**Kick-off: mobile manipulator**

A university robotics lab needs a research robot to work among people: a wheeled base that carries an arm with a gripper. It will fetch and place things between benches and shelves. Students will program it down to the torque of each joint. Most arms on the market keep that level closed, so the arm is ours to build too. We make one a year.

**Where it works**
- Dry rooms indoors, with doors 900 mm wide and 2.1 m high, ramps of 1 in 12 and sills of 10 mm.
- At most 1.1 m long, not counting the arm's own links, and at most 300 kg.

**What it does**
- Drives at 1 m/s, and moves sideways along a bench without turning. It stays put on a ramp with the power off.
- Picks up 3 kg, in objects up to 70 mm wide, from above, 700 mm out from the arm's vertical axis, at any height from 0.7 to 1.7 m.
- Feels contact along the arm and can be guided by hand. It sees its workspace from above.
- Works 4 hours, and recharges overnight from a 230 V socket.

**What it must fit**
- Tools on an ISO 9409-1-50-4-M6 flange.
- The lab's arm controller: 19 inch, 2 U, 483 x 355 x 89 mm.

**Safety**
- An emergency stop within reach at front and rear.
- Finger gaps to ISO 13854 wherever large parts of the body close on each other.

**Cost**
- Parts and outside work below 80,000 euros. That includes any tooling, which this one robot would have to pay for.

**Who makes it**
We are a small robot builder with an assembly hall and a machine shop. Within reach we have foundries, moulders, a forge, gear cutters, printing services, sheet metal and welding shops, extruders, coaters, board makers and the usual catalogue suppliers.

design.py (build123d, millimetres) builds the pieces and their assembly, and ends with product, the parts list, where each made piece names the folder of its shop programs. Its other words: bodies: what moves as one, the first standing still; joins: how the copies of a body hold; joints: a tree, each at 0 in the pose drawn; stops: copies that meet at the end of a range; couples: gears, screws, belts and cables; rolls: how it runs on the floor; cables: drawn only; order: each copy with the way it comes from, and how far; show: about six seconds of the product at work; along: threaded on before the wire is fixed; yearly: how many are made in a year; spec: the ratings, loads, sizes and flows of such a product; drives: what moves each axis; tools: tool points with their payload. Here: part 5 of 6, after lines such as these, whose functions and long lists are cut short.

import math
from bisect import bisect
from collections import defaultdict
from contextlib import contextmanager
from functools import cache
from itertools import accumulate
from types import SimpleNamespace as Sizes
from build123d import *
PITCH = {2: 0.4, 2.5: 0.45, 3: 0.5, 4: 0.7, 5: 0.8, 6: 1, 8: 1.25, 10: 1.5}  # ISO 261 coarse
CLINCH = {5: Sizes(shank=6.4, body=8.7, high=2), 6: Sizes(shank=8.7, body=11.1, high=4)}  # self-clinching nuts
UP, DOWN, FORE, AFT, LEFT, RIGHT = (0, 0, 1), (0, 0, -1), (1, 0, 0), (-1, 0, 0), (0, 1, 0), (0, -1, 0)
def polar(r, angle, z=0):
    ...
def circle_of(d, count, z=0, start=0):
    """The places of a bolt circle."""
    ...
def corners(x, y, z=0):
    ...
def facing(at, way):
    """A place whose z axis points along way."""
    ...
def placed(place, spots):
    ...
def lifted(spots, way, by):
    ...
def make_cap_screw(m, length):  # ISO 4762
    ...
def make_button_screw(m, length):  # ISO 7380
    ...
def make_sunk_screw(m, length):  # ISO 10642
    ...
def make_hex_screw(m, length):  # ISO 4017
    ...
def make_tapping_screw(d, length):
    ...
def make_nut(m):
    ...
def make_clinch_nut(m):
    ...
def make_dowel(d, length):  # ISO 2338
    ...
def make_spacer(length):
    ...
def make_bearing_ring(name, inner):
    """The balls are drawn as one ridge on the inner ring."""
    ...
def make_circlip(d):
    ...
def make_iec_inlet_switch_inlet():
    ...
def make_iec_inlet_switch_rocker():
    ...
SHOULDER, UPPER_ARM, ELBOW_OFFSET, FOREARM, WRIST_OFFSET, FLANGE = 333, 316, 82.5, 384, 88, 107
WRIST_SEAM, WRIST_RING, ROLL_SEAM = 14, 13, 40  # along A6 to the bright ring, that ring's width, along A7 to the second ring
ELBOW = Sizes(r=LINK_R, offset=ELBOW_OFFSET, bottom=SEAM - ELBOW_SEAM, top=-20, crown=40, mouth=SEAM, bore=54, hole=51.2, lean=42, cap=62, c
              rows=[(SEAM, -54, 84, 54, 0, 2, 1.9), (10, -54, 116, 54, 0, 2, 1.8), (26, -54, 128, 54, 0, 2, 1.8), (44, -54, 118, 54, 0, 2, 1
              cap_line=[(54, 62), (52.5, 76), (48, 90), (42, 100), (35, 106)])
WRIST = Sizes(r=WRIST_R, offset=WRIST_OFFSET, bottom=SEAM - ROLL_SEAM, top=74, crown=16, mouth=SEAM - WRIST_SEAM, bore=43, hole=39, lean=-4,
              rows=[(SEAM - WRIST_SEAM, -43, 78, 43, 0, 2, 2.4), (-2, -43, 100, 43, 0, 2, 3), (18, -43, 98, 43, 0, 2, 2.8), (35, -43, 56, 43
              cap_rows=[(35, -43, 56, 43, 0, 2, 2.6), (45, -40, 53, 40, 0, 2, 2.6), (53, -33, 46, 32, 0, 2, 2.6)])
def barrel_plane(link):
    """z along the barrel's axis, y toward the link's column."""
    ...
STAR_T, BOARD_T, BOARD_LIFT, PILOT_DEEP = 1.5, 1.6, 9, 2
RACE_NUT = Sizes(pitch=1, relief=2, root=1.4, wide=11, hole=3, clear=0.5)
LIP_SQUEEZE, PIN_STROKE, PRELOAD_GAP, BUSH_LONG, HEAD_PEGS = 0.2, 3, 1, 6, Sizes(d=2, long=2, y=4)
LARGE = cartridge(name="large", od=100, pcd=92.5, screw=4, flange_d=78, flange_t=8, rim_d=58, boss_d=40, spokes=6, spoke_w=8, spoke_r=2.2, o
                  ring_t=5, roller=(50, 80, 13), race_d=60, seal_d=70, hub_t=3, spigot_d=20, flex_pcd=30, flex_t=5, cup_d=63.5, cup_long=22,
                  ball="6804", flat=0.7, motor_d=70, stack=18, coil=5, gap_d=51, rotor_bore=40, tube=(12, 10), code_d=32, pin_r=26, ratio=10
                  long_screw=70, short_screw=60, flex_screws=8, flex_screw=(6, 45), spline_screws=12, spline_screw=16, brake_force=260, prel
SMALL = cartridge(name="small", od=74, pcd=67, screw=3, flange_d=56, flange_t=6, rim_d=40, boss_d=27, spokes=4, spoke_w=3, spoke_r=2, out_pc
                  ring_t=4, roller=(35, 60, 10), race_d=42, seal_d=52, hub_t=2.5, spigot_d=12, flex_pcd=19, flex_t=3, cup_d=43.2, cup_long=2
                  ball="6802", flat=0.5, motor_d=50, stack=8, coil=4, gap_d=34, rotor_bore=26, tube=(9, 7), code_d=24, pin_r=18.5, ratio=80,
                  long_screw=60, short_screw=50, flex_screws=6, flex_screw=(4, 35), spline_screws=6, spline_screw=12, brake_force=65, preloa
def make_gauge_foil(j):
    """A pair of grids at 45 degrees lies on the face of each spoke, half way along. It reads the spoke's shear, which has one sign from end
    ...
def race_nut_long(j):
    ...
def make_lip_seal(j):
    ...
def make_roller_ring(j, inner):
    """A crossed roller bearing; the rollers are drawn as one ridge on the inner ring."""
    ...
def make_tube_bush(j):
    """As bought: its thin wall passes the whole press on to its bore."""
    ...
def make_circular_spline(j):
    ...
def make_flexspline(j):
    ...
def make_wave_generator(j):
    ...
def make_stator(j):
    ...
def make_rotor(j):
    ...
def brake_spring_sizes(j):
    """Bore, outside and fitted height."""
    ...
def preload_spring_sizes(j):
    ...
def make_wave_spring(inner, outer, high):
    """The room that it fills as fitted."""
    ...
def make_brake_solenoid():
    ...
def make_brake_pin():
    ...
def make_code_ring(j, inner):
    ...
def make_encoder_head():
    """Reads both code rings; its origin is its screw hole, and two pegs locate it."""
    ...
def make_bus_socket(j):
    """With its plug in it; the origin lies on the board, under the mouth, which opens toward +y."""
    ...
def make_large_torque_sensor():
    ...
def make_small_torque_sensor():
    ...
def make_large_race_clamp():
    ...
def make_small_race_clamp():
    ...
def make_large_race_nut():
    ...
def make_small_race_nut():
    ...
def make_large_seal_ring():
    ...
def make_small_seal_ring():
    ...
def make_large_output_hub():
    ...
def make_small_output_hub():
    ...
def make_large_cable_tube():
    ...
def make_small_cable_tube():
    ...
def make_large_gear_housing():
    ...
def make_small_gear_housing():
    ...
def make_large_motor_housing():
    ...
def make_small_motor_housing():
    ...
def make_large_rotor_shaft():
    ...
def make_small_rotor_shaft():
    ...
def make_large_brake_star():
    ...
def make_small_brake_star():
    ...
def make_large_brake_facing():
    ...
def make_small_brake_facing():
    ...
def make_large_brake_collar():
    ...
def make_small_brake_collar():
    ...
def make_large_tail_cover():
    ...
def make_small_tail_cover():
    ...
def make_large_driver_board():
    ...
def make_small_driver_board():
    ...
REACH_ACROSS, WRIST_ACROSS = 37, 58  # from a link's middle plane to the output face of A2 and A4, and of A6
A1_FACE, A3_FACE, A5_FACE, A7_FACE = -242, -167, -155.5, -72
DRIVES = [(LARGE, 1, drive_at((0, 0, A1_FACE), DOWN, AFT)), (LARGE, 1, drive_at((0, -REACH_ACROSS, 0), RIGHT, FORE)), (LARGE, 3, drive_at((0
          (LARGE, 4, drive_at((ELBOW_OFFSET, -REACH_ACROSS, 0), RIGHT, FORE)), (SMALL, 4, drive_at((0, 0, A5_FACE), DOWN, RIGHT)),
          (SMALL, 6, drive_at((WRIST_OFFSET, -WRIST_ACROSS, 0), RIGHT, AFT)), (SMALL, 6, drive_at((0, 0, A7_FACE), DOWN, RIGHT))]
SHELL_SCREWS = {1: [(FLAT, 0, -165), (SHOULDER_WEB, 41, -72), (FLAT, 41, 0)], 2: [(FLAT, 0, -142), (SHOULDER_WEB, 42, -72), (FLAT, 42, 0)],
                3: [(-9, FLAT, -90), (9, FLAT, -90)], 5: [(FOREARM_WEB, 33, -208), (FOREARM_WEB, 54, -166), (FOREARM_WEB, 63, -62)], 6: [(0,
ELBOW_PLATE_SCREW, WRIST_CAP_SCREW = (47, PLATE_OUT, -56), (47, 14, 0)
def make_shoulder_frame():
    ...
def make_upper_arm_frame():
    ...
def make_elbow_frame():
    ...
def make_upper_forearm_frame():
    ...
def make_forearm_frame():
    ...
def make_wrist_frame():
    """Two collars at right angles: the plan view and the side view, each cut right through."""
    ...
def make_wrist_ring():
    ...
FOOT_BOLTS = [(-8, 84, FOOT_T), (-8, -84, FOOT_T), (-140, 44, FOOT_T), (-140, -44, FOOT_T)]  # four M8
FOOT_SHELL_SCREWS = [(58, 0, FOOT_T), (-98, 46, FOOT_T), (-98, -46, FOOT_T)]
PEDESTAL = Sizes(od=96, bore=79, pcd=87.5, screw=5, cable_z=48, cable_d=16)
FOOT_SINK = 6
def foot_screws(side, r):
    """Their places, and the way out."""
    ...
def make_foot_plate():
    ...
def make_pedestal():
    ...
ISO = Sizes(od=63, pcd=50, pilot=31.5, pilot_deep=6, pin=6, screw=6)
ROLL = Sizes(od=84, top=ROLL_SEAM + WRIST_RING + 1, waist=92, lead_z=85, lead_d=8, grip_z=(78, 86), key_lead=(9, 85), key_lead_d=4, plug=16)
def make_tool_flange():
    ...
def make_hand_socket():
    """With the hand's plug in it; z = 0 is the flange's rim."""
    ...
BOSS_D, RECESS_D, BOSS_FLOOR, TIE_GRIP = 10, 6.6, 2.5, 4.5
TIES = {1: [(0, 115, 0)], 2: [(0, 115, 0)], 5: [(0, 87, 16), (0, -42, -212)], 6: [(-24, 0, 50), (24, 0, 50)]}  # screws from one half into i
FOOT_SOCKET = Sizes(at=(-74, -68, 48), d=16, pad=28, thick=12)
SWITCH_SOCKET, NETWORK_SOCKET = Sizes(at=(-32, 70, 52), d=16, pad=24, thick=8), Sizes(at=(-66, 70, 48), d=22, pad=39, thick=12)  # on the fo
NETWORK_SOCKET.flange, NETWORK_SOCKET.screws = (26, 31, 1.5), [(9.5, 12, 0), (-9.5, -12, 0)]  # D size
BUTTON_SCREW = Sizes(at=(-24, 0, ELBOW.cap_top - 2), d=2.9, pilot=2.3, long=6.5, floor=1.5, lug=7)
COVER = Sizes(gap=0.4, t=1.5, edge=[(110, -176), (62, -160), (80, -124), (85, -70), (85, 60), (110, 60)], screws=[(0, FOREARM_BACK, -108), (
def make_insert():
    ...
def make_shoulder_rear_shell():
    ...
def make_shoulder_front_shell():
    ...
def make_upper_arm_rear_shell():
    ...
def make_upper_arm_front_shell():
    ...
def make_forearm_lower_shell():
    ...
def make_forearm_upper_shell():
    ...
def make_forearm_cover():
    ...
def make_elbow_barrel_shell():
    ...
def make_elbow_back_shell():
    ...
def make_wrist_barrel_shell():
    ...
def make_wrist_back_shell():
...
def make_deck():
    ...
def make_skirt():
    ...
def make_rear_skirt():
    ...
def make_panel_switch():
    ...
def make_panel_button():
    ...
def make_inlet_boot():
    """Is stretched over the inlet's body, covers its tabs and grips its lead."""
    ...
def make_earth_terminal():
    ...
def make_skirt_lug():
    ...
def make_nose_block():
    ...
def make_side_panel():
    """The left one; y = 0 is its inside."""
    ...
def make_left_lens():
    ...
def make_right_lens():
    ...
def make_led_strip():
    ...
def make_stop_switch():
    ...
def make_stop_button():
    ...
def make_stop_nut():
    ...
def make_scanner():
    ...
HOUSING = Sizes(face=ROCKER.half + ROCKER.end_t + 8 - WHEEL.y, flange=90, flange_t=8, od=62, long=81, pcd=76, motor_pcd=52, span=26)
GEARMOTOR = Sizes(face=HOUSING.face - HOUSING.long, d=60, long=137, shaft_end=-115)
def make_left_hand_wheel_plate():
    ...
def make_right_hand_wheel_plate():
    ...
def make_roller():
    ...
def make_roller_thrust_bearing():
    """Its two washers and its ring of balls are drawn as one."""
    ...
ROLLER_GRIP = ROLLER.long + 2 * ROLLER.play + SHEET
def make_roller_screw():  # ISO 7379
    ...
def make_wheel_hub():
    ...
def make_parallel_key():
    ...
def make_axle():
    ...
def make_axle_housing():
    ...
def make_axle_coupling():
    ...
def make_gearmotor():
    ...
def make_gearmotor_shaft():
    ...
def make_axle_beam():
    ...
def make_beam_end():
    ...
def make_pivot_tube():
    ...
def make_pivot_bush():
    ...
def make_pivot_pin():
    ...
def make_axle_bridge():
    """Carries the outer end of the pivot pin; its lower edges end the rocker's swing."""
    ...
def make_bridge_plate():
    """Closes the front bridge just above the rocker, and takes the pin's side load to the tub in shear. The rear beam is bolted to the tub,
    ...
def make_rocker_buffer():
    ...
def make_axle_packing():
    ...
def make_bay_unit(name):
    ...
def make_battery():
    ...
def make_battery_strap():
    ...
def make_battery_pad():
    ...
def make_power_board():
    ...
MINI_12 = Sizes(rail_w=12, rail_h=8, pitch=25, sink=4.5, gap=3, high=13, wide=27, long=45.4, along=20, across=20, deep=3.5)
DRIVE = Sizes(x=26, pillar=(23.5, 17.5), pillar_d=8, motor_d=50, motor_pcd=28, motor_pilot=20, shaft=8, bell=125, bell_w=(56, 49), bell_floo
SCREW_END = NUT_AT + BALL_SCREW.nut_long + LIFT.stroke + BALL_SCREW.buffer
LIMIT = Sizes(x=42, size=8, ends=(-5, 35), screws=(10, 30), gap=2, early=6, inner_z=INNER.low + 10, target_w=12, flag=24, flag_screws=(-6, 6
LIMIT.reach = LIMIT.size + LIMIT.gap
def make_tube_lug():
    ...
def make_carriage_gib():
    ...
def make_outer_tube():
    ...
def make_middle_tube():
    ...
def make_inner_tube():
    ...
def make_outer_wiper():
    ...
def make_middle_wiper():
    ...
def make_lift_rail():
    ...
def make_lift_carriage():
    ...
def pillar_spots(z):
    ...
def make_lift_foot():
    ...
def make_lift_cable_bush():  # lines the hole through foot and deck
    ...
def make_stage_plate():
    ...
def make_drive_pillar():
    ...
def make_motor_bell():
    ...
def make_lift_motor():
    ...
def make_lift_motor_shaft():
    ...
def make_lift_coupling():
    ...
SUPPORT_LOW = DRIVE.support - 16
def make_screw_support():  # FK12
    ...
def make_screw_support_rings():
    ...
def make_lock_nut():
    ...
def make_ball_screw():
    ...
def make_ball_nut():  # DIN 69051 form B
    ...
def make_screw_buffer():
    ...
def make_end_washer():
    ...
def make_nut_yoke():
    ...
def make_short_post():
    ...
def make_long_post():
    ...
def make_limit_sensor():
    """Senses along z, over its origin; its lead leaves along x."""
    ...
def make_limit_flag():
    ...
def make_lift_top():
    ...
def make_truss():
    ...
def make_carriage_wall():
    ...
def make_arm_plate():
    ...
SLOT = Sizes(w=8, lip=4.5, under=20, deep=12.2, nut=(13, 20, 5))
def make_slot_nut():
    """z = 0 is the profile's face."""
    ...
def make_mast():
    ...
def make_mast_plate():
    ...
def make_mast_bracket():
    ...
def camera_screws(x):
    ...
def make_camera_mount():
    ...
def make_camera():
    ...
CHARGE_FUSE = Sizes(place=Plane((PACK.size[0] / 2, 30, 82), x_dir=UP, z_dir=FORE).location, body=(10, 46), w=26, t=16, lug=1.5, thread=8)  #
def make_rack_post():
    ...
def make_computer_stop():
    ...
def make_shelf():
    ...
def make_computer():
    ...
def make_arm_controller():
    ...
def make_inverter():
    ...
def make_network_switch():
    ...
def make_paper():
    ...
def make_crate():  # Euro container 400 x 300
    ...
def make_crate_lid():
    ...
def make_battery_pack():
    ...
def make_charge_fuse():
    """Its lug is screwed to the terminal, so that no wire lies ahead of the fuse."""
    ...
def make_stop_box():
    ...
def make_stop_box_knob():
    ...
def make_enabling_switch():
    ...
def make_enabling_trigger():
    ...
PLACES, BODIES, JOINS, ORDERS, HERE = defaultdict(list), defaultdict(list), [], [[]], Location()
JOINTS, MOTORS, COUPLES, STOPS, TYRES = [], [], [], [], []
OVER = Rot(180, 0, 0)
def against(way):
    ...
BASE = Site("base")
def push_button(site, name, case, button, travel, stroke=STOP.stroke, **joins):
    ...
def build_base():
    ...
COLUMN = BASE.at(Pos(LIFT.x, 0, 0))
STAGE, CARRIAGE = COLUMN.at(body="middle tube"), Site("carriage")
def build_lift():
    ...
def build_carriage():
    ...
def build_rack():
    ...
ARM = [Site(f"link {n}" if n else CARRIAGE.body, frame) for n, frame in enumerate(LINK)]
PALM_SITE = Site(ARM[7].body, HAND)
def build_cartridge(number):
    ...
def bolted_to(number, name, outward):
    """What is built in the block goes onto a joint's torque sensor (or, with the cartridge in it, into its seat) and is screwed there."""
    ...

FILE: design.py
def fit_shell(site, name, way, seats, floor=BOSS_FLOOR, inserts=()):
    come = polar(1, 166) if name == "Forearm upper shell" else way  # that one comes in at a slant, past the wrist
    if inserts:
        with site.group(name.lower(), come, 140):
            shell = site.put(name)
            site.spread("Insert M3x5.7", [facing(spot, against(way)) for spot in inserts], against(way), 10, press=shell)
    else:
        shell = site.put(name, come, 140)
    site.screws("Cap", 3, 8, lifted([[abs(v) * w if w else v for v, w in zip(spot, way)] for spot in seats], way, floor), way, 45)
    return shell


def tie_shells(site, way, ties):
    site.screws("Cap", 3, 10, lifted(ties, way, TIE_GRIP), way, 45)


def close_shells(site, names, seats, ties, floor=BOSS_FLOOR):
    shells = fit_shell(site, names[0], FORE, seats, floor), fit_shell(site, names[1], AFT, seats, floor, ties)
    tie_shells(site, FORE, ties)
    return shells


def build_hand():
    hand, pinion, p = PALM_SITE, PALM_SITE.at(body="pinion"), PALM
    fingers = [hand.at(Rot(0, 0, turn), name) for name, turn in (("left finger", 0), ("right finger", 180))]
    hand.put("Dowel 6x14", DOWN, 20, Pos(*polar(ISO.pcd / 2, 45, -5)), press=hand.put("Hand coupler"))
    with hand.group("palm", UP, 20):
        frame = hand.put("Hand frame")
        motor = hand.step([hand.copy("Grip motor"), pinion.copy("Grip motor shaft")], DOWN, 50)
        hand.screws("Cap", 3, 10, [(x, y, p.low) for x, y in GRIP_MOTOR.screws], UP)
        carriages = []
        for finger in fingers:
            rail = finger.at(Pos(p.rail_x, FINGER_RAIL.mid, p.low) * Rot(0, 0, 90), hand.body)
            carriages.append(rail.at(body=finger.body).copy("Finger carriage", Pos(STROKE + RACK.carriage - FINGER_RAIL.mid, 0, 0)))
            rail.step([rail.copy("Finger rail"), carriages[-1]], UP, 30)
            spots = [(x, 0, MINI_9.rail_h - MINI_9.sink) for x in FINGER_RAIL.spots]
            rail.screws("Cap", 3, 8, spots[:1], UP)
            rail.screws("Cap", 3, 8, spots[1:], UP, aside={carriages[-1]: rail.way((-STROKE, 0, 0))})
        wheel = pinion.put("Pinion", UP, 20, Pos(0, 0, PINION_Z))
        pinion.put(f"Circlip {GRIP_MOTOR.shaft}", UP, 10, Pos(0, 0, PINION_Z + PINION_T), snap=motor[1])
        board = hand.at(Pos(0, HAND_BOARD.y, p.top) * Rot(0, 180, 0))
        board.spread(f"Spacer {HAND_BOARD.lift}", [Pos(*spot) for spot in HAND_BOARD.holes], UP, 30)
        board.put("Hand board", UP, 30, Pos(0, 0, HAND_BOARD.lift))
        board.screws("Cap", 3, 10, [(*spot, HAND_BOARD.lift + BOARD_T) for spot in HAND_BOARD.holes], UP)
    hand.screws("Cap", 4, 35, [(x, y, p.low - 4.5) for x, y, _ in p.screws], UP)
    sweep = math.degrees(STROKE / PINION_R)
    hand.joint("grip", "hinge", pinion, range=[-sweep, 0])
    MOTORS.append({"joint": "grip", "by": motor, "rated": 2 * 70 * PINION_R / 1000, "peak": 2 * 140 * PINION_R / 1000, "speed": round(sweep * 50 / STROKE)})  # 70 N and 50 mm/s a finger
    for finger, carriage in zip(fingers, carriages):
        jaw = finger.at(Pos(0, STROKE, 0))
        rack = jaw.put("Rack", UP, 20, Pos(0, 0, RACK.z))
        body = jaw.put("Finger", UP, 20)
        jaw.screws("Countersunk", 3, 12, [(x, y, FINGER.foot + FINGER.foot_t) for x, y in FINGER_SCREWS], UP)
        jaw.put("Finger pad", UP, 25, Plane((0, FINGER.pad, FINGER.tip - FINGER.pad_long / 2), x_dir=FORE, z_dir=RIGHT).location, glue=body)
        finger.at(body=hand.body).joint(finger.body, "slide", finger, LEFT, (p.rail_x, 0, p.low), range=[-STROKE, 0])
        COUPLES.append({"follows": finger.body, "drive": "grip", "ratio": STROKE / sweep, "between": [rack, wheel]})
        STOPS.append({"joint": finger.body, "at": 0, "between": [carriage, frame]})
    close_shells(hand, ("Hand front shell", "Hand rear shell"), HAND_SCREWS, HAND_TIES, 1.5)


def fit_hand():
    """The hand goes on and off whole, by two screws and its plug."""
    hand = PALM_SITE
    with hand.group("hand", UP, 20):
        build_hand()
    hand.screws("Cap", ISO.screw, 12, circle_of(ISO.pcd, 2, COUPLER_T - 6, 90), UP, FINGER.tip)
    with hand.group("guide grip", LEFT, 60):
        grip = hand.put("Guide grip")
        for name, side in (("guiding key", 1), ("enabling key", -1)):
            push_button(hand.at(key_plane(side).location), name, "Grip switch", "Grip key", 20, GRIP_KEY.stroke, glue=grip)
    hand.screws("Cap", 3, 8, [(0, ROLL.od / 2 + BOSS_FLOOR, z - FLANGE) for z in ROLL.grip_z], LEFT, 45)


def build_arm():
    foot = ARM[0]
    with foot.group("arm", UP, 40):
        ARM[3].put("Elbow frame")
        build_cartridge(3)
        fit_shell(ARM[3], "Elbow back shell", RIGHT, SHELL_SCREWS[3])
        with bolted_to(3, "upper arm", True):
            ARM[2].put("Upper arm frame")
        with bolted_to(2, "shoulder", False):
            ARM[1].put("Shoulder frame")
            build_cartridge(1)
            build_cartridge(2)
        with bolted_to(4, "elbow", False):
            ARM[4].put("Upper forearm frame")
            build_cartridge(4)
            build_cartridge(5)
            fit_shell(ARM[4], "Elbow back shell", RIGHT, SHELL_SCREWS[3])
        with bolted_to(5, "forearm", True):
            ARM[5].put("Forearm frame")
        with bolted_to(6, "wrist", False):
            ARM[6].put("Wrist frame")
            housings = build_cartridge(6), build_cartridge(7)
            back = fit_shell(ARM[6], "Wrist back shell", RIGHT, SHELL_SCREWS[6], inserts=TIES[6])
            for (_, _, place), depth, housing in zip(DRIVES[5:], (WRIST_SEAM - WRIST_ACROSS, ROLL_SEAM + A7_FACE), housings):
                ARM[6].at(place).put("Wrist ring", UP, 60, Pos(0, 0, depth), glue=housing)
        with bolted_to(7, "flange", True):
            flange = ARM[7].put("Tool flange")
            PALM_SITE.put("Hand socket", RIGHT, 20, facing((0, -ROLL.od / 2, ROLL.lead_z - FLANGE), RIGHT), glue=flange)
        with bolted_to(1, "pedestal", True):
            pedestal = foot.put("Pedestal")
            for angle in (70, -70):
                foot.put("Status LED", polar(1, angle), 10, Rot(0, 0, angle - 5), glue=pedestal)
        with foot.group("foot shell", DOWN, 150):
            shell, socket = foot.put("Foot shell"), foot.at(facing(FOOT_SOCKET.at, RIGHT))
            foot.put("Left status light", LEFT, 20, glue=shell)
            foot.put("Right status light", RIGHT, 20, glue=shell)
            socket.put("Foot socket", UP, 30)
            socket.put("Socket nut", DOWN, 10, Pos(0, 0, -FOOT_SOCKET.thick) * OVER)
            switch, network = foot.at(socket_place(SWITCH_SOCKET)), foot.at(socket_place(NETWORK_SOCKET))
            switch.put("Switch socket", UP, 30)
            switch.put("Socket nut", DOWN, 10, Pos(0, 0, -SWITCH_SOCKET.thick) * OVER)
            network.put("Network socket", UP, 30)
            network.spread("Tapping screw 2.9x6.5", [Pos(x, y, NETWORK_SOCKET.flange[2]) for x, y, _ in NETWORK_SOCKET.screws], UP, 15)
        foot.put("Foot plate", DOWN, 20)
        foot.screws("Countersunk", PEDESTAL.screw - 1, 20, circle_of(PEDESTAL.pcd, 8, 0, 22.5), DOWN)
        foot.spread("Tapping screw 4.2x16", [facing((x, y, FOOT_SINK), DOWN) for x, y, _ in FOOT_SHELL_SCREWS], DOWN, 20)
        for side in (1, -1):
            foot.screws("Cap", 3, 8, *foot_screws(side, PEDESTAL.od / 2 + BOSS_FLOOR), 45)
        for link, names in ((1, ("Shoulder rear shell", "Shoulder front shell")), (2, ("Upper arm rear shell", "Upper arm front shell")), (5, ("Forearm lower shell", "Forearm upper shell"))):
            close_shells(ARM[link], names, SHELL_SCREWS[link], TIES[link])
        fit_shell(ARM[5], "Forearm cover", LEFT, COVER.screws)
        for link in (3, 4):
            shell = fit_shell(ARM[link], "Elbow barrel shell", LEFT, [*SHELL_SCREWS[3], ELBOW_PLATE_SCREW])
            barrel = ARM[link].at(barrel_plane(ELBOW).location)
            barrel.put("Elbow cap", UP, 20, snap=shell)
            barrel.put("Elbow button", UP, 20)
            barrel.put("Tapping screw 2.9x6.5", UP, 15, Pos(*lifted([BUTTON_SCREW.at], UP, BUTTON_SCREW.floor)[0]))
        wrist = ARM[6]
        fit_shell(wrist, "Wrist barrel shell", LEFT, SHELL_SCREWS[6])
        tie_shells(wrist, LEFT, TIES[6])
        wrist.put("Keypad", UP, 20, Pos(0, 0, WRIST.top), glue=back)  # to that half alone, so that the other comes off
        wrist.put("Wrist button", LEFT, 20, glue=fit_shell(wrist, "Wrist cap", LEFT, [WRIST_CAP_SCREW]))
        fit_hand()
    foot.step([foot.copy("Cap screw M8x22", Pos(*spot)) for spot in FOOT_BOLTS[:2]], path=[[0, 0, 40], [300, 0, 0]])
    foot.screws("Cap", 8, 22, FOOT_BOLTS[2:], UP, 900)


for build in (build_base, build_lift, build_rack, build_carriage, build_arm):
    build()


def copies(piece, name):
    return [place * piece for place in PLACES[name]]


if __name__ == "__main__":
    assembly = Compound(children=[
        *copies(make_tub(), "Tub"),  # Tub
        *copies(make_clinch_nut(6), "Clinch nut M6"),  # Clinch nut M6
        *copies(make_clinch_nut(5), "Clinch nut M5"),  # Clinch nut M5
        *copies(make_bay_wall(), "Bay wall"),  # Bay wall
        *copies(make_side_plate(), "Side plate"),  # Side plate
        *copies(make_axle_bridge(), "Axle bridge"),  # Axle bridge
        *copies(make_tub_rib(), "Tub rib"),  # Tub rib
        *copies(make_bridge_plate(), "Bridge plate"),  # Bridge plate
        *copies(make_tub_plug(), "Skirt plug"),  # Skirt plug
        *copies(make_tub_plug(), "Network plug"),  # Network plug
        *copies(make_tub_plug(), "Switch plug"),  # Switch plug
        *copies(make_tub_plug(), "Mains plug"),  # Mains plug
        *copies(make_fan(), "Fan"),  # Fan
        *copies(make_fan_rotor(), "Fan rotor"),  # Fan rotor
        *copies(make_cap_screw(4, 30), "Cap screw M4x30"),  # Cap screw M4x30
        *copies(make_grommet(16), "Grommet 16"),  # Grommet 16
        *copies(make_earth_terminal(), "Earth terminal"),  # Earth terminal
        *copies(make_cap_screw(5, 6), "Cap screw M5x6"),  # Cap screw M5x6
        *copies(make_grommet(44), "Grommet 44"),  # Grommet 44
        *copies(make_grommet(30), "Grommet 30"),  # Grommet 30
        *copies(make_axle_beam(), "Axle beam"),  # Axle beam
        *copies(make_pivot_tube(), "Pivot tube"),  # Pivot tube
        *copies(make_beam_end(), "Beam end"),  # Beam end
        *copies(make_rocker_buffer(), "Rocker buffer"),  # Rocker buffer
        *copies(make_pivot_bush(), "Pivot bush"),  # Pivot bush
        *copies(make_axle_housing(), "Axle housing"),  # Axle housing
        *copies(make_axle(), "Axle"),  # Axle
        *copies(make_parallel_key(), "Parallel key"),  # Parallel key
        *copies(make_bearing_ring("6004", True), "Bearing 6004 inner ring"),  # Bearing 6004 inner ring
        *copies(make_bearing_ring("6004", False), "Bearing 6004 outer ring"),  # Bearing 6004 outer ring
        *copies(make_circlip(20), "Circlip 20"),  # Circlip 20
        *copies(make_axle_coupling(), "Axle coupling"),  # Axle coupling
        *copies(make_gearmotor(), "Gearmotor"),  # Gearmotor
        *copies(make_gearmotor_shaft(), "Gearmotor shaft"),  # Gearmotor shaft
        *copies(make_cap_screw(5, 90), "Cap screw M5x90"),  # Cap screw M5x90
        *copies(make_cap_screw(6, 14), "Cap screw M6x14"),  # Cap screw M6x14
        *copies(make_right_hand_wheel_plate(), "Right-hand wheel plate"),  # Right-hand wheel plate
        *copies(make_wheel_hub(), "Wheel hub"),  # Wheel hub
        *copies(make_roller(), "Roller"),  # Roller
        *copies(make_roller_screw(), "Roller screw"),  # Roller screw
        *copies(make_roller_thrust_bearing(), "Roller thrust bearing"),  # Roller thrust bearing
        *copies(make_nut(5), "Lock nut M5"),  # Lock nut M5
        *copies(make_left_hand_wheel_plate(), "Left-hand wheel plate"),  # Left-hand wheel plate
        *copies(make_pivot_pin(), "Pivot pin"),  # Pivot pin
        *copies(make_axle_packing(), "Axle packing"),  # Axle packing
        *copies(make_bay_unit("Wheel driver"), "Wheel driver"),  # Wheel driver
        *copies(make_cap_screw(5, 8), "Cap screw M5x8"),  # Cap screw M5x8
        *copies(make_bay_unit("Lift driver"), "Lift driver"),  # Lift driver
        *copies(make_bay_unit("Base computer"), "Base computer"),  # Base computer
        *copies(make_bay_unit("Inertial unit"), "Inertial unit"),  # Inertial unit
        *copies(make_bay_unit("Charger"), "Charger"),  # Charger
        *copies(make_bay_unit("Contactor"), "Contactor"),  # Contactor
        *copies(make_bay_unit("Main fuse"), "Main fuse"),  # Main fuse
        *copies(make_bay_unit("Fuse box"), "Fuse box"),  # Fuse box
        *copies(make_bay_unit("Stop relay"), "Stop relay"),  # Stop relay
        *copies(make_bay_unit("Pack charger"), "Pack charger"),  # Pack charger
        *copies(make_spacer(9), "Spacer 9"),  # Spacer 9
        *copies(make_power_board(), "Power board"),  # Power board
        *copies(make_cap_screw(3, 14), "Cap screw M3x14"),  # Cap screw M3x14
        *copies(make_battery_pad(), "Battery pad"),  # Battery pad
        *copies(make_battery(), "Battery"),  # Battery
        *copies(make_battery_strap(), "Battery strap"),  # Battery strap
        *copies(make_cap_screw(6, 10), "Cap screw M6x10"),  # Cap screw M6x10
        *copies(make_hex_screw(6, 10), "Hex screw M6x10"),  # Hex screw M6x10
        *copies(make_top_plate(), "Top plate"),  # Top plate
        *copies(make_grommet(85), "Grommet 85"),  # Grommet 85
        *copies(make_riser(), "Riser"),  # Riser
        *copies(make_cap_screw(6, 16), "Cap screw M6x16"),  # Cap screw M6x16
        *copies(make_nose_block(), "Nose block"),  # Nose block
        *copies(make_scanner(), "Scanner"),  # Scanner
        *copies(make_cap_screw(4, 10), "Cap screw M4x10"),  # Cap screw M4x10
        *copies(make_skirt(), "Skirt"),  # Skirt
        *copies(make_skirt_lug(), "Skirt lug"),  # Skirt lug
        *copies(make_left_lens(), "Front left light"),  # Front left light
        *copies(make_led_strip(), "LED strip"),  # LED strip
        *copies(make_stop_switch(), "Stop switch"),  # Stop switch
        *copies(make_stop_button(), "Stop button"),  # Stop button
        *copies(make_stop_nut(), "Stop nut"),  # Stop nut
        *copies(make_right_lens(), "Front right light"),  # Front right light
        *copies(make_button_screw(5, 12), "Button screw M5x12"),  # Button screw M5x12
        *copies(make_rear_skirt(), "Rear skirt"),  # Rear skirt
        *copies(make_left_lens(), "Rear right light"),  # Rear right light
        *copies(make_right_lens(), "Rear left light"),  # Rear left light
        *copies(make_iec_inlet_switch_inlet(), "Charge inlet"),  # Charge inlet
        *copies(make_iec_inlet_switch_rocker(), "Charge inlet rocker"),  # Charge inlet rocker
        *copies(make_sunk_screw(3, 8), "Countersunk screw M3x8"),  # Countersunk screw M3x8
        *copies(make_nut(3), "Nut M3"),  # Nut M3
        *copies(make_inlet_boot(), "Inlet boot"),  # Inlet boot
        *copies(make_panel_switch(), "Main switch"),  # Main switch
        *copies(make_panel_button(), "Main button"),  # Main button
        *copies(make_panel_switch(), "Reset switch"),  # Reset switch
        *copies(make_panel_button(), "Reset button"),  # Reset button
        *copies(make_side_panel(), "Side panel"),  # Side panel
        *copies(make_button_screw(5, 8), "Button screw M5x8"),  # Button screw M5x8
        *copies(make_deck(), "Deck"),  # Deck
        *copies(make_rack_post(), "Rack post"),  # Rack post
        *copies(make_cap_screw(6, 20), "Cap screw M6x20"),  # Cap screw M6x20
        *copies(make_computer_stop(), "Computer stop"),  # Computer stop
        *copies(make_cap_screw(5, 16), "Cap screw M5x16"),  # Cap screw M5x16
        *copies(make_sunk_screw(6, 20), "Countersunk screw M6x20"),  # Countersunk screw M6x20
        *copies(make_stage_plate(), "Stage plate"),  # Stage plate
        *copies(make_short_post(), "Short post"),  # Short post
        *copies(make_long_post(), "Long post"),  # Long post
        *copies(make_cap_screw(4, 20), "Cap screw M4x20"),  # Cap screw M4x20
        *copies(make_cap_screw(5, 20), "Cap screw M5x20"),  # Cap screw M5x20
        *copies(make_motor_bell(), "Motor bell"),  # Motor bell
        *copies(make_lift_motor(), "Lift motor"),  # Lift motor
        *copies(make_lift_motor_shaft(), "Lift motor shaft"),  # Lift motor shaft
        *copies(make_cap_screw(3, 12), "Cap screw M3x12"),  # Cap screw M3x12
        *copies(make_lift_coupling(), "Lift coupling"),  # Lift coupling
        *copies(make_ball_screw(), "Ball screw"),  # Ball screw
        *copies(make_ball_nut(), "Ball nut"),  # Ball nut
        *copies(make_nut_yoke(), "Nut yoke"),  # Nut yoke
        *copies(make_screw_buffer(), "Screw buffer"),  # Screw buffer
        *copies(make_end_washer(), "End washer"),  # End washer
        *copies(make_button_screw(6, 12), "Button screw M6x12"),  # Button screw M6x12
        *copies(make_screw_support(), "Screw support"),  # Screw support
        *copies(make_screw_support_rings(), "Screw support rings"),  # Screw support rings
        *copies(make_lock_nut(), "Lock nut M12"),  # Lock nut M12
        *copies(make_cap_screw(4, 16), "Cap screw M4x16"),  # Cap screw M4x16
        *copies(make_drive_pillar(), "Drive pillar"),  # Drive pillar
        *copies(make_inner_tube(), "Inner tube"),  # Inner tube
        *copies(make_tube_lug(), "Tube lug"),  # Tube lug
        *copies(make_carriage_gib(), "Carriage gib"),  # Carriage gib
        *copies(make_button_screw(3, 10), "Button screw M3x10"),  # Button screw M3x10
        *copies(make_lift_rail(), "Lift rail"),  # Lift rail
        *copies(make_lift_carriage(), "Lift carriage"),  # Lift carriage
        *copies(make_cap_screw(3, 8), "Cap screw M3x8"),  # Cap screw M3x8
        *copies(make_middle_tube(), "Middle tube"),  # Middle tube
        *copies(make_middle_wiper(), "Middle wiper"),  # Middle wiper
        *copies(make_button_screw(6, 16), "Button screw M6x16"),  # Button screw M6x16
        *copies(make_outer_tube(), "Outer tube"),  # Outer tube
        *copies(make_outer_wiper(), "Outer wiper"),  # Outer wiper
        *copies(make_sunk_screw(6, 25), "Countersunk screw M6x25"),  # Countersunk screw M6x25
        *copies(make_lift_foot(), "Lift foot"),  # Lift foot
        *copies(make_lift_cable_bush(), "Lift cable bush"),  # Lift cable bush
        *copies(make_limit_sensor(), "Limit sensor"),  # Limit sensor
        *copies(make_limit_flag(), "Limit flag"),  # Limit flag
        *copies(make_lift_top(), "Lift top"),  # Lift top
        *copies(make_sunk_screw(5, 20), "Countersunk screw M5x20"),  # Countersunk screw M5x20
        *copies(make_sunk_screw(6, 30), "Countersunk screw M6x30"),  # Countersunk screw M6x30
        *copies(make_sunk_screw(5, 25), "Countersunk screw M5x25"),  # Countersunk screw M5x25
        *copies(make_cap_screw(6, 25), "Cap screw M6x25"),  # Cap screw M6x25
        *copies(make_computer(), "Computer"),  # Computer
        *copies(make_cap_screw(5, 10), "Cap screw M5x10"),  # Cap screw M5x10
        *copies(make_arm_controller(), "Arm controller"),  # Arm controller
        *copies(make_inverter(), "Inverter"),  # Inverter
        *copies(make_slot_nut(), "Slot nut"),  # Slot nut
        *copies(make_network_switch(), "Network switch"),  # Network switch
        *copies(make_shelf(), "Shelf"),  # Shelf
        *copies(make_button_screw(8, 20), "Button screw M8x20"),  # Button screw M8x20
        *copies(make_paper(), "Paper"),  # Paper
        *copies(make_crate(), "Crate"),  # Crate
        *copies(make_battery_pack(), "Battery pack"),  # Battery pack
        *copies(make_charge_fuse(), "Charge fuse"),  # Charge fuse
        *copies(make_cap_screw(5, 12), "Cap screw M5x12"),  # Cap screw M5x12
        *copies(make_crate_lid(), "Crate lid"),  # Crate lid
        *copies(make_stop_box(), "Stop box"),  # Stop box
        *copies(make_stop_box_knob(), "Stop box knob"),  # Stop box knob
        *copies(make_enabling_switch(), "Enabling switch"),  # Enabling switch
        *copies(make_enabling_trigger(), "Enabling trigger"),  # Enabling trigger
        *copies(make_truss(), "Truss"),  # Truss
        *copies(make_carriage_wall(), "Carriage wall"),  # Carriage wall
        *copies(make_arm_plate(), "Arm plate"),  # Arm plate
        *copies(make_dowel(6, 20), "Dowel 6x20"),  # Dowel 6x20
        *copies(make_mast_plate(), "Mast plate"),  # Mast plate
        *copies(make_mast(), "Mast"),  # Mast
        *copies(make_sunk_screw(8, 25), "Countersunk screw M8x25"),  # Countersunk screw M8x25
        *copies(make_mast_bracket(), "Mast bracket"),  # Mast bracket
        *copies(make_camera_mount(), "Camera mount"),  # Camera mount
        *copies(make_cap_screw(8, 25), "Cap screw M8x25"),  # Cap screw M8x25
        *copies(make_camera(), "Camera"),  # Camera
        *copies(make_elbow_frame(), "Elbow frame"),  # Elbow frame
        *copies(make_large_gear_housing(), "Large gear housing"),  # Large gear housing
        *copies(make_large_output_hub(), "Large output hub"),  # Large output hub
        *copies(make_large_cable_tube(), "Large cable tube"),  # Large cable tube
        *copies(make_roller_ring(LARGE, True), "Large roller inner ring"),  # Large roller inner ring
        *copies(make_roller_ring(LARGE, False), "Large roller outer ring"),  # Large roller outer ring
        *copies(make_large_seal_ring(), "Large seal ring"),  # Large seal ring
        *copies(make_lip_seal(LARGE), "Large lip seal"),  # Large lip seal
        *copies(make_large_race_clamp(), "Large race clamp"),  # Large race clamp
        *copies(make_large_race_nut(), "Large race nut"),  # Large race nut
        *copies(make_sunk_screw(3, 10), "Countersunk screw M3x10"),  # Countersunk screw M3x10
        *copies(make_large_torque_sensor(), "Large torque sensor"),  # Large torque sensor
        *copies(make_gauge_foil(LARGE), "Large gauge foil"),  # Large gauge foil
        *copies(make_grommet(20), "Grommet 20"),  # Grommet 20
        *copies(make_dowel(4, 14), "Dowel 4x14"),  # Dowel 4x14
        *copies(make_flexspline(LARGE), "Large flexspline"),  # Large flexspline
        *copies(make_cap_screw(6, 45), "Cap screw M6x45"),  # Cap screw M6x45
        *copies(make_circular_spline(LARGE), "Large circular spline"),  # Large circular spline
        *copies(make_large_motor_housing(), "Large motor housing"),  # Large motor housing
        *copies(make_stator(LARGE), "Large stator"),  # Large stator
        *copies(make_large_rotor_shaft(), "Large rotor shaft"),  # Large rotor shaft
        *copies(make_rotor(LARGE), "Large rotor"),  # Large rotor
        *copies(make_wave_spring(*preload_spring_sizes(LARGE)), "Large preload spring"),  # Large preload spring
        *copies(make_tube_bush(LARGE), "Large tube bush"),  # Large tube bush
        *copies(make_wave_spring(*brake_spring_sizes(LARGE)), "Large brake spring"),  # Large brake spring
        *copies(make_large_brake_facing(), "Large brake facing"),  # Large brake facing
        *copies(make_large_brake_star(), "Large brake star"),  # Large brake star
        *copies(make_large_brake_collar(), "Large brake collar"),  # Large brake collar
        *copies(make_bearing_ring("6804", True), "Bearing 6804 inner ring"),  # Bearing 6804 inner ring
        *copies(make_bearing_ring("6804", False), "Bearing 6804 outer ring"),  # Bearing 6804 outer ring
        *copies(make_wave_generator(LARGE), "Large wave generator"),  # Large wave generator
        *copies(make_circlip(18), "Circlip 18"),  # Circlip 18
        *copies(make_cap_screw(4, 60), "Cap screw M4x60"),  # Cap screw M4x60
        *copies(make_large_tail_cover(), "Large tail cover"),  # Large tail cover
        *copies(make_brake_solenoid(), "Brake solenoid"),  # Brake solenoid
        *copies(make_brake_pin(), "Brake pin"),  # Brake pin
        *copies(make_code_ring(LARGE, LARGE.seat_d), "Large motor code ring"),  # Large motor code ring
        *copies(make_code_ring(LARGE, LARGE.tube[0]), "Large output code ring"),  # Large output code ring
        *copies(make_encoder_head(), "Encoder head"),  # Encoder head
        *copies(make_large_driver_board(), "Large driver board"),  # Large driver board

        *copies(make_bus_socket(LARGE), "Large bus socket"),  # Large bus socket
        *copies(make_button_screw(3, 25), "Button screw M3x25"),  # Button screw M3x25
        *copies(make_cap_screw(4, 70), "Cap screw M4x70"),  # Cap screw M4x70
        *copies(make_elbow_back_shell(), "Elbow back shell"),  # Elbow back shell
        *copies(make_upper_arm_frame(), "Upper arm frame"),  # Upper arm frame
        *copies(make_shoulder_frame(), "Shoulder frame"),  # Shoulder frame
        *copies(make_upper_forearm_frame(), "Upper forearm frame"),  # Upper forearm frame
        *copies(make_small_gear_housing(), "Small gear housing"),  # Small gear housing
        *copies(make_small_output_hub(), "Small output hub"),  # Small output hub
        *copies(make_small_cable_tube(), "Small cable tube"),  # Small cable tube
        *copies(make_roller_ring(SMALL, True), "Small roller inner ring"),  # Small roller inner ring
        *copies(make_roller_ring(SMALL, False), "Small roller outer ring"),  # Small roller outer ring
        *copies(make_small_seal_ring(), "Small seal ring"),  # Small seal ring
        *copies(make_lip_seal(SMALL), "Small lip seal"),  # Small lip seal
        *copies(make_small_race_clamp(), "Small race clamp"),  # Small race clamp
        *copies(make_small_race_nut(), "Small race nut"),  # Small race nut
        *copies(make_small_torque_sensor(), "Small torque sensor"),  # Small torque sensor
        *copies(make_gauge_foil(SMALL), "Small gauge foil"),  # Small gauge foil
        *copies(make_grommet(12), "Grommet 12"),  # Grommet 12
        *copies(make_dowel(3, 14), "Dowel 3x14"),  # Dowel 3x14
        *copies(make_flexspline(SMALL), "Small flexspline"),  # Small flexspline
        *copies(make_circular_spline(SMALL), "Small circular spline"),  # Small circular spline
        *copies(make_small_motor_housing(), "Small motor housing"),  # Small motor housing
        *copies(make_stator(SMALL), "Small stator"),  # Small stator
        *copies(make_small_rotor_shaft(), "Small rotor shaft"),  # Small rotor shaft
        *copies(make_rotor(SMALL), "Small rotor"),  # Small rotor
        *copies(make_wave_spring(*preload_spring_sizes(SMALL)), "Small preload spring"),  # Small preload spring
        *copies(make_tube_bush(SMALL), "Small tube bush"),  # Small tube bush
        *copies(make_wave_spring(*brake_spring_sizes(SMALL)), "Small brake spring"),  # Small brake spring
        *copies(make_small_brake_facing(), "Small brake facing"),  # Small brake facing
        *copies(make_small_brake_star(), "Small brake star"),  # Small brake star
        *copies(make_small_brake_collar(), "Small brake collar"),  # Small brake collar
        *copies(make_bearing_ring("6802", True), "Bearing 6802 inner ring"),  # Bearing 6802 inner ring
        *copies(make_bearing_ring("6802", False), "Bearing 6802 outer ring"),  # Bearing 6802 outer ring
        *copies(make_wave_generator(SMALL), "Small wave generator"),  # Small wave generator
        *copies(make_circlip(13), "Circlip 13"),  # Circlip 13
        *copies(make_cap_screw(3, 50), "Cap screw M3x50"),  # Cap screw M3x50
        *copies(make_small_tail_cover(), "Small tail cover"),  # Small tail cover
        *copies(make_code_ring(SMALL, SMALL.seat_d), "Small motor code ring"),  # Small motor code ring
        *copies(make_code_ring(SMALL, SMALL.tube[0]), "Small output code ring"),  # Small output code ring
        *copies(make_small_driver_board(), "Small driver board"),  # Small driver board
        *copies(make_bus_socket(SMALL), "Small bus socket"),  # Small bus socket
        *copies(make_cap_screw(3, 60), "Cap screw M3x60"),  # Cap screw M3x60
        *copies(make_forearm_frame(), "Forearm frame"),  # Forearm frame
        *copies(make_wrist_frame(), "Wrist frame"),  # Wrist frame
        *copies(make_wrist_back_shell(), "Wrist back shell"),  # Wrist back shell
        *copies(make_insert(), "Insert M3x5.7"),  # Insert M3x5.7
        *copies(make_wrist_ring(), "Wrist ring"),  # Wrist ring
        *copies(make_tool_flange(), "Tool flange"),  # Tool flange
        *copies(make_hand_socket(), "Hand socket"),  # Hand socket
        *copies(make_pedestal(), "Pedestal"),  # Pedestal
        *copies(make_status_led(), "Status LED"),  # Status LED
        *copies(make_foot_shell(), "Foot shell"),  # Foot shell
        *copies(make_left_status_light(), "Left status light"),  # Left status light
        *copies(make_right_status_light(), "Right status light"),  # Right status light
        *copies(make_foot_socket(), "Foot socket"),  # Foot socket
        *copies(make_switch_socket(), "Switch socket"),  # Switch socket
        *copies(make_network_socket(), "Network socket"),  # Network socket
        *copies(make_socket_nut(), "Socket nut"),  # Socket nut
        *copies(make_foot_plate(), "Foot plate"),  # Foot plate
        *copies(make_sunk_screw(4, 20), "Countersunk screw M4x20"),  # Countersunk screw M4x20
        *copies(make_tapping_screw(4.2, 16), "Tapping screw 4.2x16"),  # Tapping screw 4.2x16
        *copies(make_shoulder_rear_shell(), "Shoulder rear shell"),  # Shoulder rear shell
        *copies(make_shoulder_front_shell(), "Shoulder front shell"),  # Shoulder front shell
        *copies(make_upper_arm_rear_shell(), "Upper arm rear shell"),  # Upper arm rear shell
        *copies(make_upper_arm_front_shell(), "Upper arm front shell"),  # Upper arm front shell
        *copies(make_forearm_lower_shell(), "Forearm lower shell"),  # Forearm lower shell
        *copies(make_forearm_upper_shell(), "Forearm upper shell"),  # Forearm upper shell
        *copies(make_forearm_cover(), "Forearm cover"),  # Forearm cover
        *copies(make_elbow_barrel_shell(), "Elbow barrel shell"),  # Elbow barrel shell
        *copies(make_elbow_cap(), "Elbow cap"),  # Elbow cap
        *copies(make_elbow_button(), "Elbow button"),  # Elbow button
        *copies(make_tapping_screw(BUTTON_SCREW.d, BUTTON_SCREW.long), "Tapping screw 2.9x6.5"),  # Tapping screw 2.9x6.5
        *copies(make_wrist_barrel_shell(), "Wrist barrel shell"),  # Wrist barrel shell
        *copies(make_keypad(), "Keypad"),  # Keypad
        *copies(make_wrist_cap(), "Wrist cap"),  # Wrist cap
        *copies(make_wrist_button(), "Wrist button"),  # Wrist button
        *copies(make_hand_coupler(), "Hand coupler"),  # Hand coupler
        *copies(make_dowel(6, 14), "Dowel 6x14"),  # Dowel 6x14
        *copies(make_cap_screw(6, 12), "Cap screw M6x12"),  # Cap screw M6x12
        *copies(make_hand_frame(), "Hand frame"),  # Hand frame
        *copies(make_grip_motor(), "Grip motor"),  # Grip motor
        *copies(make_grip_motor_shaft(), "Grip motor shaft"),  # Grip motor shaft
        *copies(make_cap_screw(3, 10), "Cap screw M3x10"),  # Cap screw M3x10
        *copies(make_finger_carriage(), "Finger carriage"),  # Finger carriage
        *copies(make_finger_rail(), "Finger rail"),  # Finger rail
        *copies(make_pinion(), "Pinion"),  # Pinion
        *copies(make_circlip(6), "Circlip 6"),  # Circlip 6
        *copies(make_spacer(3), "Spacer 3"),  # Spacer 3
        *copies(make_hand_board(), "Hand board"),  # Hand board
        *copies(make_cap_screw(4, 35), "Cap screw M4x35"),  # Cap screw M4x35
        *copies(make_rack(), "Rack"),  # Rack
        *copies(make_finger(), "Finger"),  # Finger
        *copies(make_sunk_screw(3, 12), "Countersunk screw M3x12"),  # Countersunk screw M3x12
        *copies(make_finger_pad(), "Finger pad"),  # Finger pad
        *copies(make_hand_front_shell(), "Hand front shell"),  # Hand front shell
        *copies(make_hand_rear_shell(), "Hand rear shell"),  # Hand rear shell
        *copies(make_guide_grip(), "Guide grip"),  # Guide grip
        *copies(make_grip_switch(), "Grip switch"),  # Grip switch
        *copies(make_grip_key(), "Grip key"),  # Grip key
        *copies(make_cap_screw(8, 22), "Cap screw M8x22"),  # Cap screw M8x22
    ])


# ================================================================ PIECES
AL, AL_SHEET, AL_PROFILE, AL_HARD = "aluminium 6061-T6", "aluminium 5052-H32", "aluminium 6063-T6", "aluminium 7075-T6"
STEEL, SHAFT_STEEL, STAINLESS = "mild steel S235", "steel C45", "stainless steel 303"
BLACK, WHITE, GREY, YELLOW, BRIGHT = "#26272b paint", "#f2f2f0 paint", "#3d3f43 paint", "#e6b400 paint", "aluminium"
SIZES = [("Large", LARGE), ("Small", SMALL)]


def made(material, finish, *names, folder=None, **more):
    return {name: {"folder": folder or name.lower().replace(" ", "_").replace("-", "_"), "material": material, "finish": finish, **more} for name in names}


def both(*names):
    return [f"{size} {name}" for size, _ in SIZES for name in names]


def bought(name, sold_as, grams, finish="steel", material="steel", **more):
    return {name: {"bought": sold_as, "grams": grams, "finish": finish, "material": material, **more}}


def threads(d, spots, way, depth, male=False, pitch=None):
    return [{"male": male, "d": d, "pitch": pitch or PITCH[d], "from": list(spot), "to": list(end)} for spot, end in zip(spots, lifted(spots, way, depth))]


def standard_parts():
    """Screws, nuts, dowels and ball bearings, by the names of their copies."""
    norms = {"Cap screw": "ISO4762", "Button screw": "ISO7380", "Countersunk screw": "ISO10642", "Hex screw": "ISO4017", "Tapping screw": "TAPPING", "Dowel": "ISO2338", "Nut": "ISO4032", "Insert": "INSERT"}
    parts = {name: {"bought": f"{norms[kind]} {size}"} for name in PLACES for kind, _, size in [name.rpartition(" ")] if kind in norms and size[-1].isdigit()}
    parts |= {name: {"bought": f"BEARING {name.split()[1]}"} for name in PLACES if name.startswith("Bearing")}
    return parts | {"Lock nut M5": {"bought": "ISO7040 M5"}, **{f"Clinch nut M{m}": {"bought": f"CLINCH M{m}"} for m in CLINCH}}


def joint_parts(size, j, reducer, motor, grams):
    spline, cup, plug, coils, magnets, rollers = grams
    bearing = "crossed roller bearing {} x {} x {}".format(*j.roller)
    spring = lambda inner, outer, high, newtons: f"wave spring washer {inner:g} x {outer:g}, free height {high + 1.5:g}, {newtons} N at its fitted {high:g}"
    sleeve = lambda male: threads(j.roller[0], [(0, 0, j.z_hub)], DOWN, race_nut_long(j), male, RACE_NUT.pitch)
    return {**made(AL_HARD, BRIGHT, f"{size} race clamp", threads=sleeve(True)), **made(AL_HARD, BRIGHT, f"{size} race nut", threads=sleeve(False)),
            **bought(f"{size} bus socket", f"Micro-Fit 3.0 side-entry socket, {j.poles} poles, 8.5 A each, with keyed and latched plug", j.poles / 3, "black plastic", "PA6-GF30"),
            **bought(f"{size} circular spline", reducer, spline), **bought(f"{size} flexspline", reducer, cup), **bought(f"{size} wave generator", reducer, plug),
            **bought(f"{size} stator", motor, coils, "copper"), **bought(f"{size} rotor", motor, magnets),
            **bought(f"{size} roller inner ring", bearing, 0.45 * rollers), **bought(f"{size} roller outer ring", bearing, 0.55 * rollers),
            **bought(f"{size} lip seal", f"shaft seal {j.race_d} x {j.seal_d} x {j.ring_t - 1}", 3, "black rubber", "rubber NBR"),
            **bought(f"{size} brake spring", spring(*brake_spring_sizes(j), j.brake_force), 2, "blackened spring steel", "spring steel"),
            **bought(f"{size} preload spring", spring(*preload_spring_sizes(j), j.preload), 0.6, "blackened spring steel", "spring steel"),
            **bought(f"{size} tube bush", f"dry-running polymer bush {j.tube[0]} x {j.tube[0] + 2} x {BUSH_LONG}, bore 0.04 to 0.08 over size after pressing into H7", 0.3, "#4a4a4a plastic", "PTFE"),
            **bought(f"{size} gauge foil", "strain gauge full bridge 350 ohm on foil, shear grids 1.5 mm at 45 degrees", 0.5, "#b8742a plastic", "PET"),
            **bought(f"{size} motor code ring", f"magnetic code ring {j.seat_d} x {j.code_d}", 5, "blackened steel"),
            **bought(f"{size} output code ring", f"magnetic code ring {j.tube[0]} x {j.code_d}", 7, "blackened steel")}


ROLLER_NAME = "mecanum roller 30 x 76, polyurethane on needle bearings, with a thrust ball bearing F6-12M (1.8 kN) in each end"
FAN_NAME = "axial fan 80 x 80 x 25, 24 V 2.4 W, 64 m3/h, with solid corners"
GEARMOTOR_NAME = "brushless servo gearmotor 24 V 250 W, 0.8 N m, planetary 20:1, with encoder and spring-applied brake 0.35 N m"
LIFT_MOTOR_NAME = "brushless servo motor 24 V 200 W, 0.64 N m, with encoder and spring-applied brake"
GRIP_MOTOR_NAME = "worm gear motor 48 V 15 W, 1.3 N m, 53 rpm, with encoder"
DRIVER_NAME = "servo driver 24 V, 12 A, 30 A peak, CAN, with brake output and safe torque off"
MAIN_SWITCH_NAME, RESET_NAME, ENABLING_NAME = "latching push switch 22 mm, 24 V 15 A", "push button 22 mm, one make contact 24 V 1 A", "three-position enabling switch 24 V, two channels"
KEY_NAME = "key switch with cap 20 x 17, 3.3 V 10 mA, sprung back"
INLET_NAME = "IEC appliance inlet with switch and fuse, C14, 10 A, screwed"
STOP_NAME, BALL_SCREW_NAME = "emergency stop button 22 mm, two break contacts 24 V 3 A", "ball screw 16 x 5 with flanged nut, ends machined"
PIECES = {
    # base
    **made(STEEL, BLACK, "Tub", "Side plate", "Bay wall", "Axle bridge", "Bridge plate", "Tub rib", "Axle beam", "Beam end", "Pivot tube", "Axle packing"),
    **made(STEEL, "zinc steel", "Battery strap"), **made("alloy steel 42CrMo4", "zinc steel", "Left-hand wheel plate", "Right-hand wheel plate"), **made("foam", "black rubber", "Battery pad"),
    **made(AL_SHEET, BLACK, "Top plate", "Skirt", "Rear skirt"), **made(AL_SHEET, YELLOW, "Side panel"), **made(AL, BLACK, "Deck", "Riser", "Skirt lug"),
    **made(AL, BRIGHT, "Nose block", "Wheel hub", "Axle housing"), **made(SHAFT_STEEL, "blackened steel", "Axle", "Pivot pin"), **made("rubber", "black rubber", "Rocker buffer"),
    **made("resin", "white plastic", "Front left light", folder="left_lens"), **made("resin", "white plastic", "Front right light", folder="right_lens"),
    **made("resin", "#c0281e plastic", "Rear right light", folder="left_lens"), **made("resin", "#c0281e plastic", "Rear left light", folder="right_lens"),
    **made("FR4", "green plastic", "Power board", "Hand board", *both("driver board")),
    **bought("Roller", ROLLER_NAME, 68, "#2a2a2a plastic", "aluminium"), **bought("Roller thrust bearing", ROLLER_NAME, 2.2),
    **bought("Roller screw", "shoulder screw ISO 7379 6 x 80, M5", 22, "blackened steel", threads=threads(5, [(0, 0, -ROLLER_GRIP)], DOWN, 9.5, True)),
    **bought("Gearmotor", GEARMOTOR_NAME, 1950, "black paint", threads=threads(5, circle_of(HOUSING.motor_pcd, 4, GEARMOTOR.face, 45), DOWN, 11)), **bought("Gearmotor shaft", GEARMOTOR_NAME, 50),
    **bought("Axle coupling", "rigid steel clamp coupling 32 x 32, 14 / 14 with keyways 5", 150), **bought("Parallel key", "parallel key DIN 6885 A 5 x 5 x 12", 2), **bought("Pivot bush", "flanged sintered bush 20 x 24 x 16", 20, "bronze", "sintered bronze"),
    **bought("LED strip", "flexible LED strip 24 V 1 W", 3, "white plastic", "PET"), **bought("Scanner", "laser scanner 270 degrees, 10 m, 24 V 4 W", 330, "black plastic", "PC", threads=threads(4, SCANNER.screws, UP, 9)),
    **bought("Stop switch", STOP_NAME, 40, "#e6b400 plastic", "PA6", threads=threads(STOP.d, [(0, 0, 0)], DOWN, 14, True, 1.5)), **bought("Stop button", STOP_NAME, 10, "#d01c1c plastic", "PA6"),
    **bought("Stop nut", "ring nut M22 x 1.5", 3, "black plastic", "PA6", threads=threads(STOP.d, [(0, 0, 0)], UP, 6, pitch=1.5)),
    **bought("Battery", "sealed lead-acid battery 12 V 100 Ah", 29000, "#303030 plastic", "ABS"),
    **bought("Wheel driver", DRIVER_NAME, 400, "black paint", "aluminium"), **bought("Lift driver", DRIVER_NAME, 400, "black paint", "aluminium"),
    **bought("Base computer", "fanless computer 12 V 32 W", 1500, "black paint", "aluminium"), **bought("Inertial unit", "inertial unit 5 V 0.5 W", 25, "#c0281e plastic", "ABS"),
    **bought("Charger", "lead-acid charger 230 V to 24 V 15 A, with output fuse, and a 24 V fan output that is live while it has mains", 1600, BRIGHT, "aluminium"), **bought("Contactor", "contactor 24 V 150 A with mirror contact", 350, "black plastic", "PA6"),
    **bought("Pack charger", "lithium iron phosphate charger 230 V to 24 V 15 A, with output fuse", 1200, BRIGHT, "aluminium"),
    **bought("Stop relay", "safety relay 24 V 3 W, two channels with cross-short detection, enabling input and monitored reset", 220, "#e6b400 plastic", "PA6"),
    **bought("Main fuse", "fuses 100 A, 20 A and 15 A, 32 V, in one holder", 130, "black plastic", "PA6"), **bought("Fuse box", "fuse box 32 V 100 A, six blade fuses 20 A, with minus bar", 200, "black plastic", "PC"),
    **bought("Inlet boot", "insulating boot for an IEC inlet, 250 V, flame-retardant", 9, "black rubber", "silicone"),
    **{name: entry for name, kind in (("Skirt plug", "A-coded, five poles, 60 V 4 A"), ("Network plug", "D-coded, Ethernet"), ("Switch plug", "L-coded, 63 V 16 A"), ("Mains plug", "S-coded, 630 V 12 A, leading earth"))
       for name, entry in bought(name, f"circular connector M12, {kind}, for a 16 mm hole, with plug", 30, "black plastic", "PA6", threads=threads(PLUG.d, [(0, 0, 0)], DOWN, PLUG.behind, True, 1.5)).items()},
    **bought("Fan", FAN_NAME, 45, "black plastic", "PBT-GF30"), **bought("Fan rotor", FAN_NAME, 30, "dark grey plastic", "PBT-GF30"),
    **bought("Charge inlet", INLET_NAME, 28, "black plastic", "PA6"), **bought("Charge inlet rocker", INLET_NAME, 1.5, "red plastic", "PC"),
    **bought("Main switch", MAIN_SWITCH_NAME, 30, threads=threads(STOP.d, [(0, 0, 0)], DOWN, 14, True, 1.5)), **bought("Main button", MAIN_SWITCH_NAME, 5),
    **bought("Reset switch", RESET_NAME, 25, threads=threads(STOP.d, [(0, 0, 0)], DOWN, 14, True, 1.5)), **bought("Reset button", RESET_NAME, 2, "#1f5fbf plastic", "PC"),
    **bought("Earth terminal", "crimp ring terminal M5, 0.5-1.5 mm2", 1, "brass", "copper"),
    # lift and rack
    **made(AL_PROFILE, BRIGHT, "Outer tube", "Middle tube", "Inner tube", "Tube lug", "Rack post", "Computer stop"), **made(AL_PROFILE, BLACK, "Mast"),
    **made("acetal (POM)", "black plastic", "Outer wiper", "Middle wiper"), **made(AL, BLACK, "Lift foot", "Lift top", "Truss", "Carriage wall", "Arm plate", "Mast plate", "Shelf"),
    **made(AL, BRIGHT, "Stage plate", "Nut yoke", "Carriage gib", "Limit flag"), **made(AL, BRIGHT, "Motor bell", threads=threads(5, pillar_spots(DRIVE.bell), UP, 12)),
    **made(STAINLESS, "stainless steel", "Short post", "Long post"), **made(STAINLESS, "stainless steel", "Drive pillar", threads=threads(5, [(0, 0, DRIVE.bell + 2)], UP, 8, True)),
    **made("PA12", "black plastic", "Camera mount"),
    **bought("Lift rail", "miniature profile rail 12 x 630 with two long carriages", 410),
    **bought("Lift carriage", "miniature profile rail 12 x 630 with two long carriages", 54, threads=threads(3, corners(MINI_12.along / 2, MINI_12.across / 2, MINI_12.high), DOWN, MINI_12.deep)),
    **bought("Lift motor", LIFT_MOTOR_NAME, 950, "black paint", threads=threads(3, circle_of(DRIVE.motor_pcd, 4, DRIVE.bell), DOWN, 8)), **bought("Lift motor shaft", LIFT_MOTOR_NAME, 20),
    **bought("Lift coupling", "jaw coupling 20 x 22 with clamp hubs, 8 / 10, 3 N m", 15, BRIGHT, "aluminium"),
    **bought("Screw support", "ball screw support FK12, paired angular contact bearings", 190, "blackened steel"), **bought("Screw support rings", "ball screw support FK12, paired angular contact bearings", 50),
    **bought("Lock nut M12", "lock nut M12 x 1", 10, "blackened steel", threads=threads(12, [(0, 0, SUPPORT_LOW)], DOWN, 6, pitch=1)),
    **bought("Ball screw", BALL_SCREW_NAME, 700, threads=threads(12, [(0, 0, SUPPORT_LOW + 1)], DOWN, 8, True, 1) + threads(6, [(0, 0, SCREW_END)], DOWN, 14)), **bought("Ball nut", BALL_SCREW_NAME, 230),
    **bought("Lift cable bush", "push-in cable sleeve for a 16 mm hole, 18 long", 2, "black rubber", "rubber EPDM"),
    **bought("Screw buffer", "buffer ring 15.6 x 22 x 8", 2, "black rubber", "TPU"), **bought("End washer", "large washer 6.6 x 22 x 2", 5, "zinc steel"),
    **bought("Limit sensor", "inductive limit switch 8 x 8 x 40, side-sensing, 3 mm on any metal, break contact 24 V 10 mA", 12, "black plastic", "zinc", threads=threads(3, [(x, 0, 0) for x in LIMIT.screws], UP, LIMIT.size)),
    **bought("Mast bracket", "die-cast corner bracket 35 x 55 for slot 8", 35, BLACK, "aluminium"),
    **bought("Slot nut", "slot nut 8, M6", 9, "zinc steel", threads=threads(6, [(0, 0, -SLOT.lip)], DOWN, SLOT.nut[2])),
    **bought("Camera", "depth camera 5 V 3.5 W, USB 3", 110, BRIGHT, "aluminium", threads=threads(4, camera_screws(0), FORE, 6)),
    **bought("Computer", "computer 230 V 350 W in a small tower case", 8000, "#1d1e22 paint"), **bought("Arm controller", "arm controller 19 inch 2 U, 230 V 600 W", 7000, "#1d1e22 paint"),
    **bought("Inverter", "sine inverter 24 V to 230 V, 1200 W, with switch, fuse and residual current breaker", 3500, "#dfe0dc paint", "aluminium"), **bought("Network switch", "network switch 12 V 6 W", 600, "#33363b paint"),
    **bought("Paper", "sheet of paper A4", 5, "white paint", "card"), **bought("Crate", "Euro container 400 x 300 x 200", 1300, "#8e9096 plastic", "PP"),
    **bought("Crate lid", "lid for a Euro container 400 x 300", 380, "#8e9096 plastic", "PP"),
    **bought("Battery pack", "lithium iron phosphate battery 24 V 100 Ah with protection board, thermistor and 80 A fuse", 21000, "black plastic", "ABS",
             threads=threads(5, placed(CHARGE_FUSE.place, [(0, 0, 0)]), AFT, CHARGE_FUSE.thread)),
    **bought("Charge fuse", "blade fuse 20 A, 58 V, in a covered holder with a lug for an M5 terminal", 25, "black plastic", "PA6"),
    **bought("Stop box", "stop button in a box, two break contacts 24 V", 180, "white plastic", "PC"), **bought("Stop box knob", "stop button in a box, two break contacts 24 V", 25, "black plastic", "PA6"),
    **bought("Enabling switch", ENABLING_NAME, 145, "black plastic", "PA6"), **bought("Enabling trigger", ENABLING_NAME, 5, "black plastic", "PA6"),
    # arm
    **made(AL_HARD, BRIGHT, *both("torque sensor", "output hub")), **made(AL, BRIGHT, *both("seal ring", "gear housing", "motor housing", "tail cover")),
    **made(SHAFT_STEEL, "blackened steel", *both("rotor shaft", "brake collar")), **made("stainless steel 304", "stainless steel", *both("brake star", "cable tube")), **made("phosphor bronze", "bronze", *both("brake facing")),
    **made(AL_HARD, BRIGHT, "Shoulder frame", "Upper arm frame", "Elbow frame", "Upper forearm frame", "Forearm frame"),
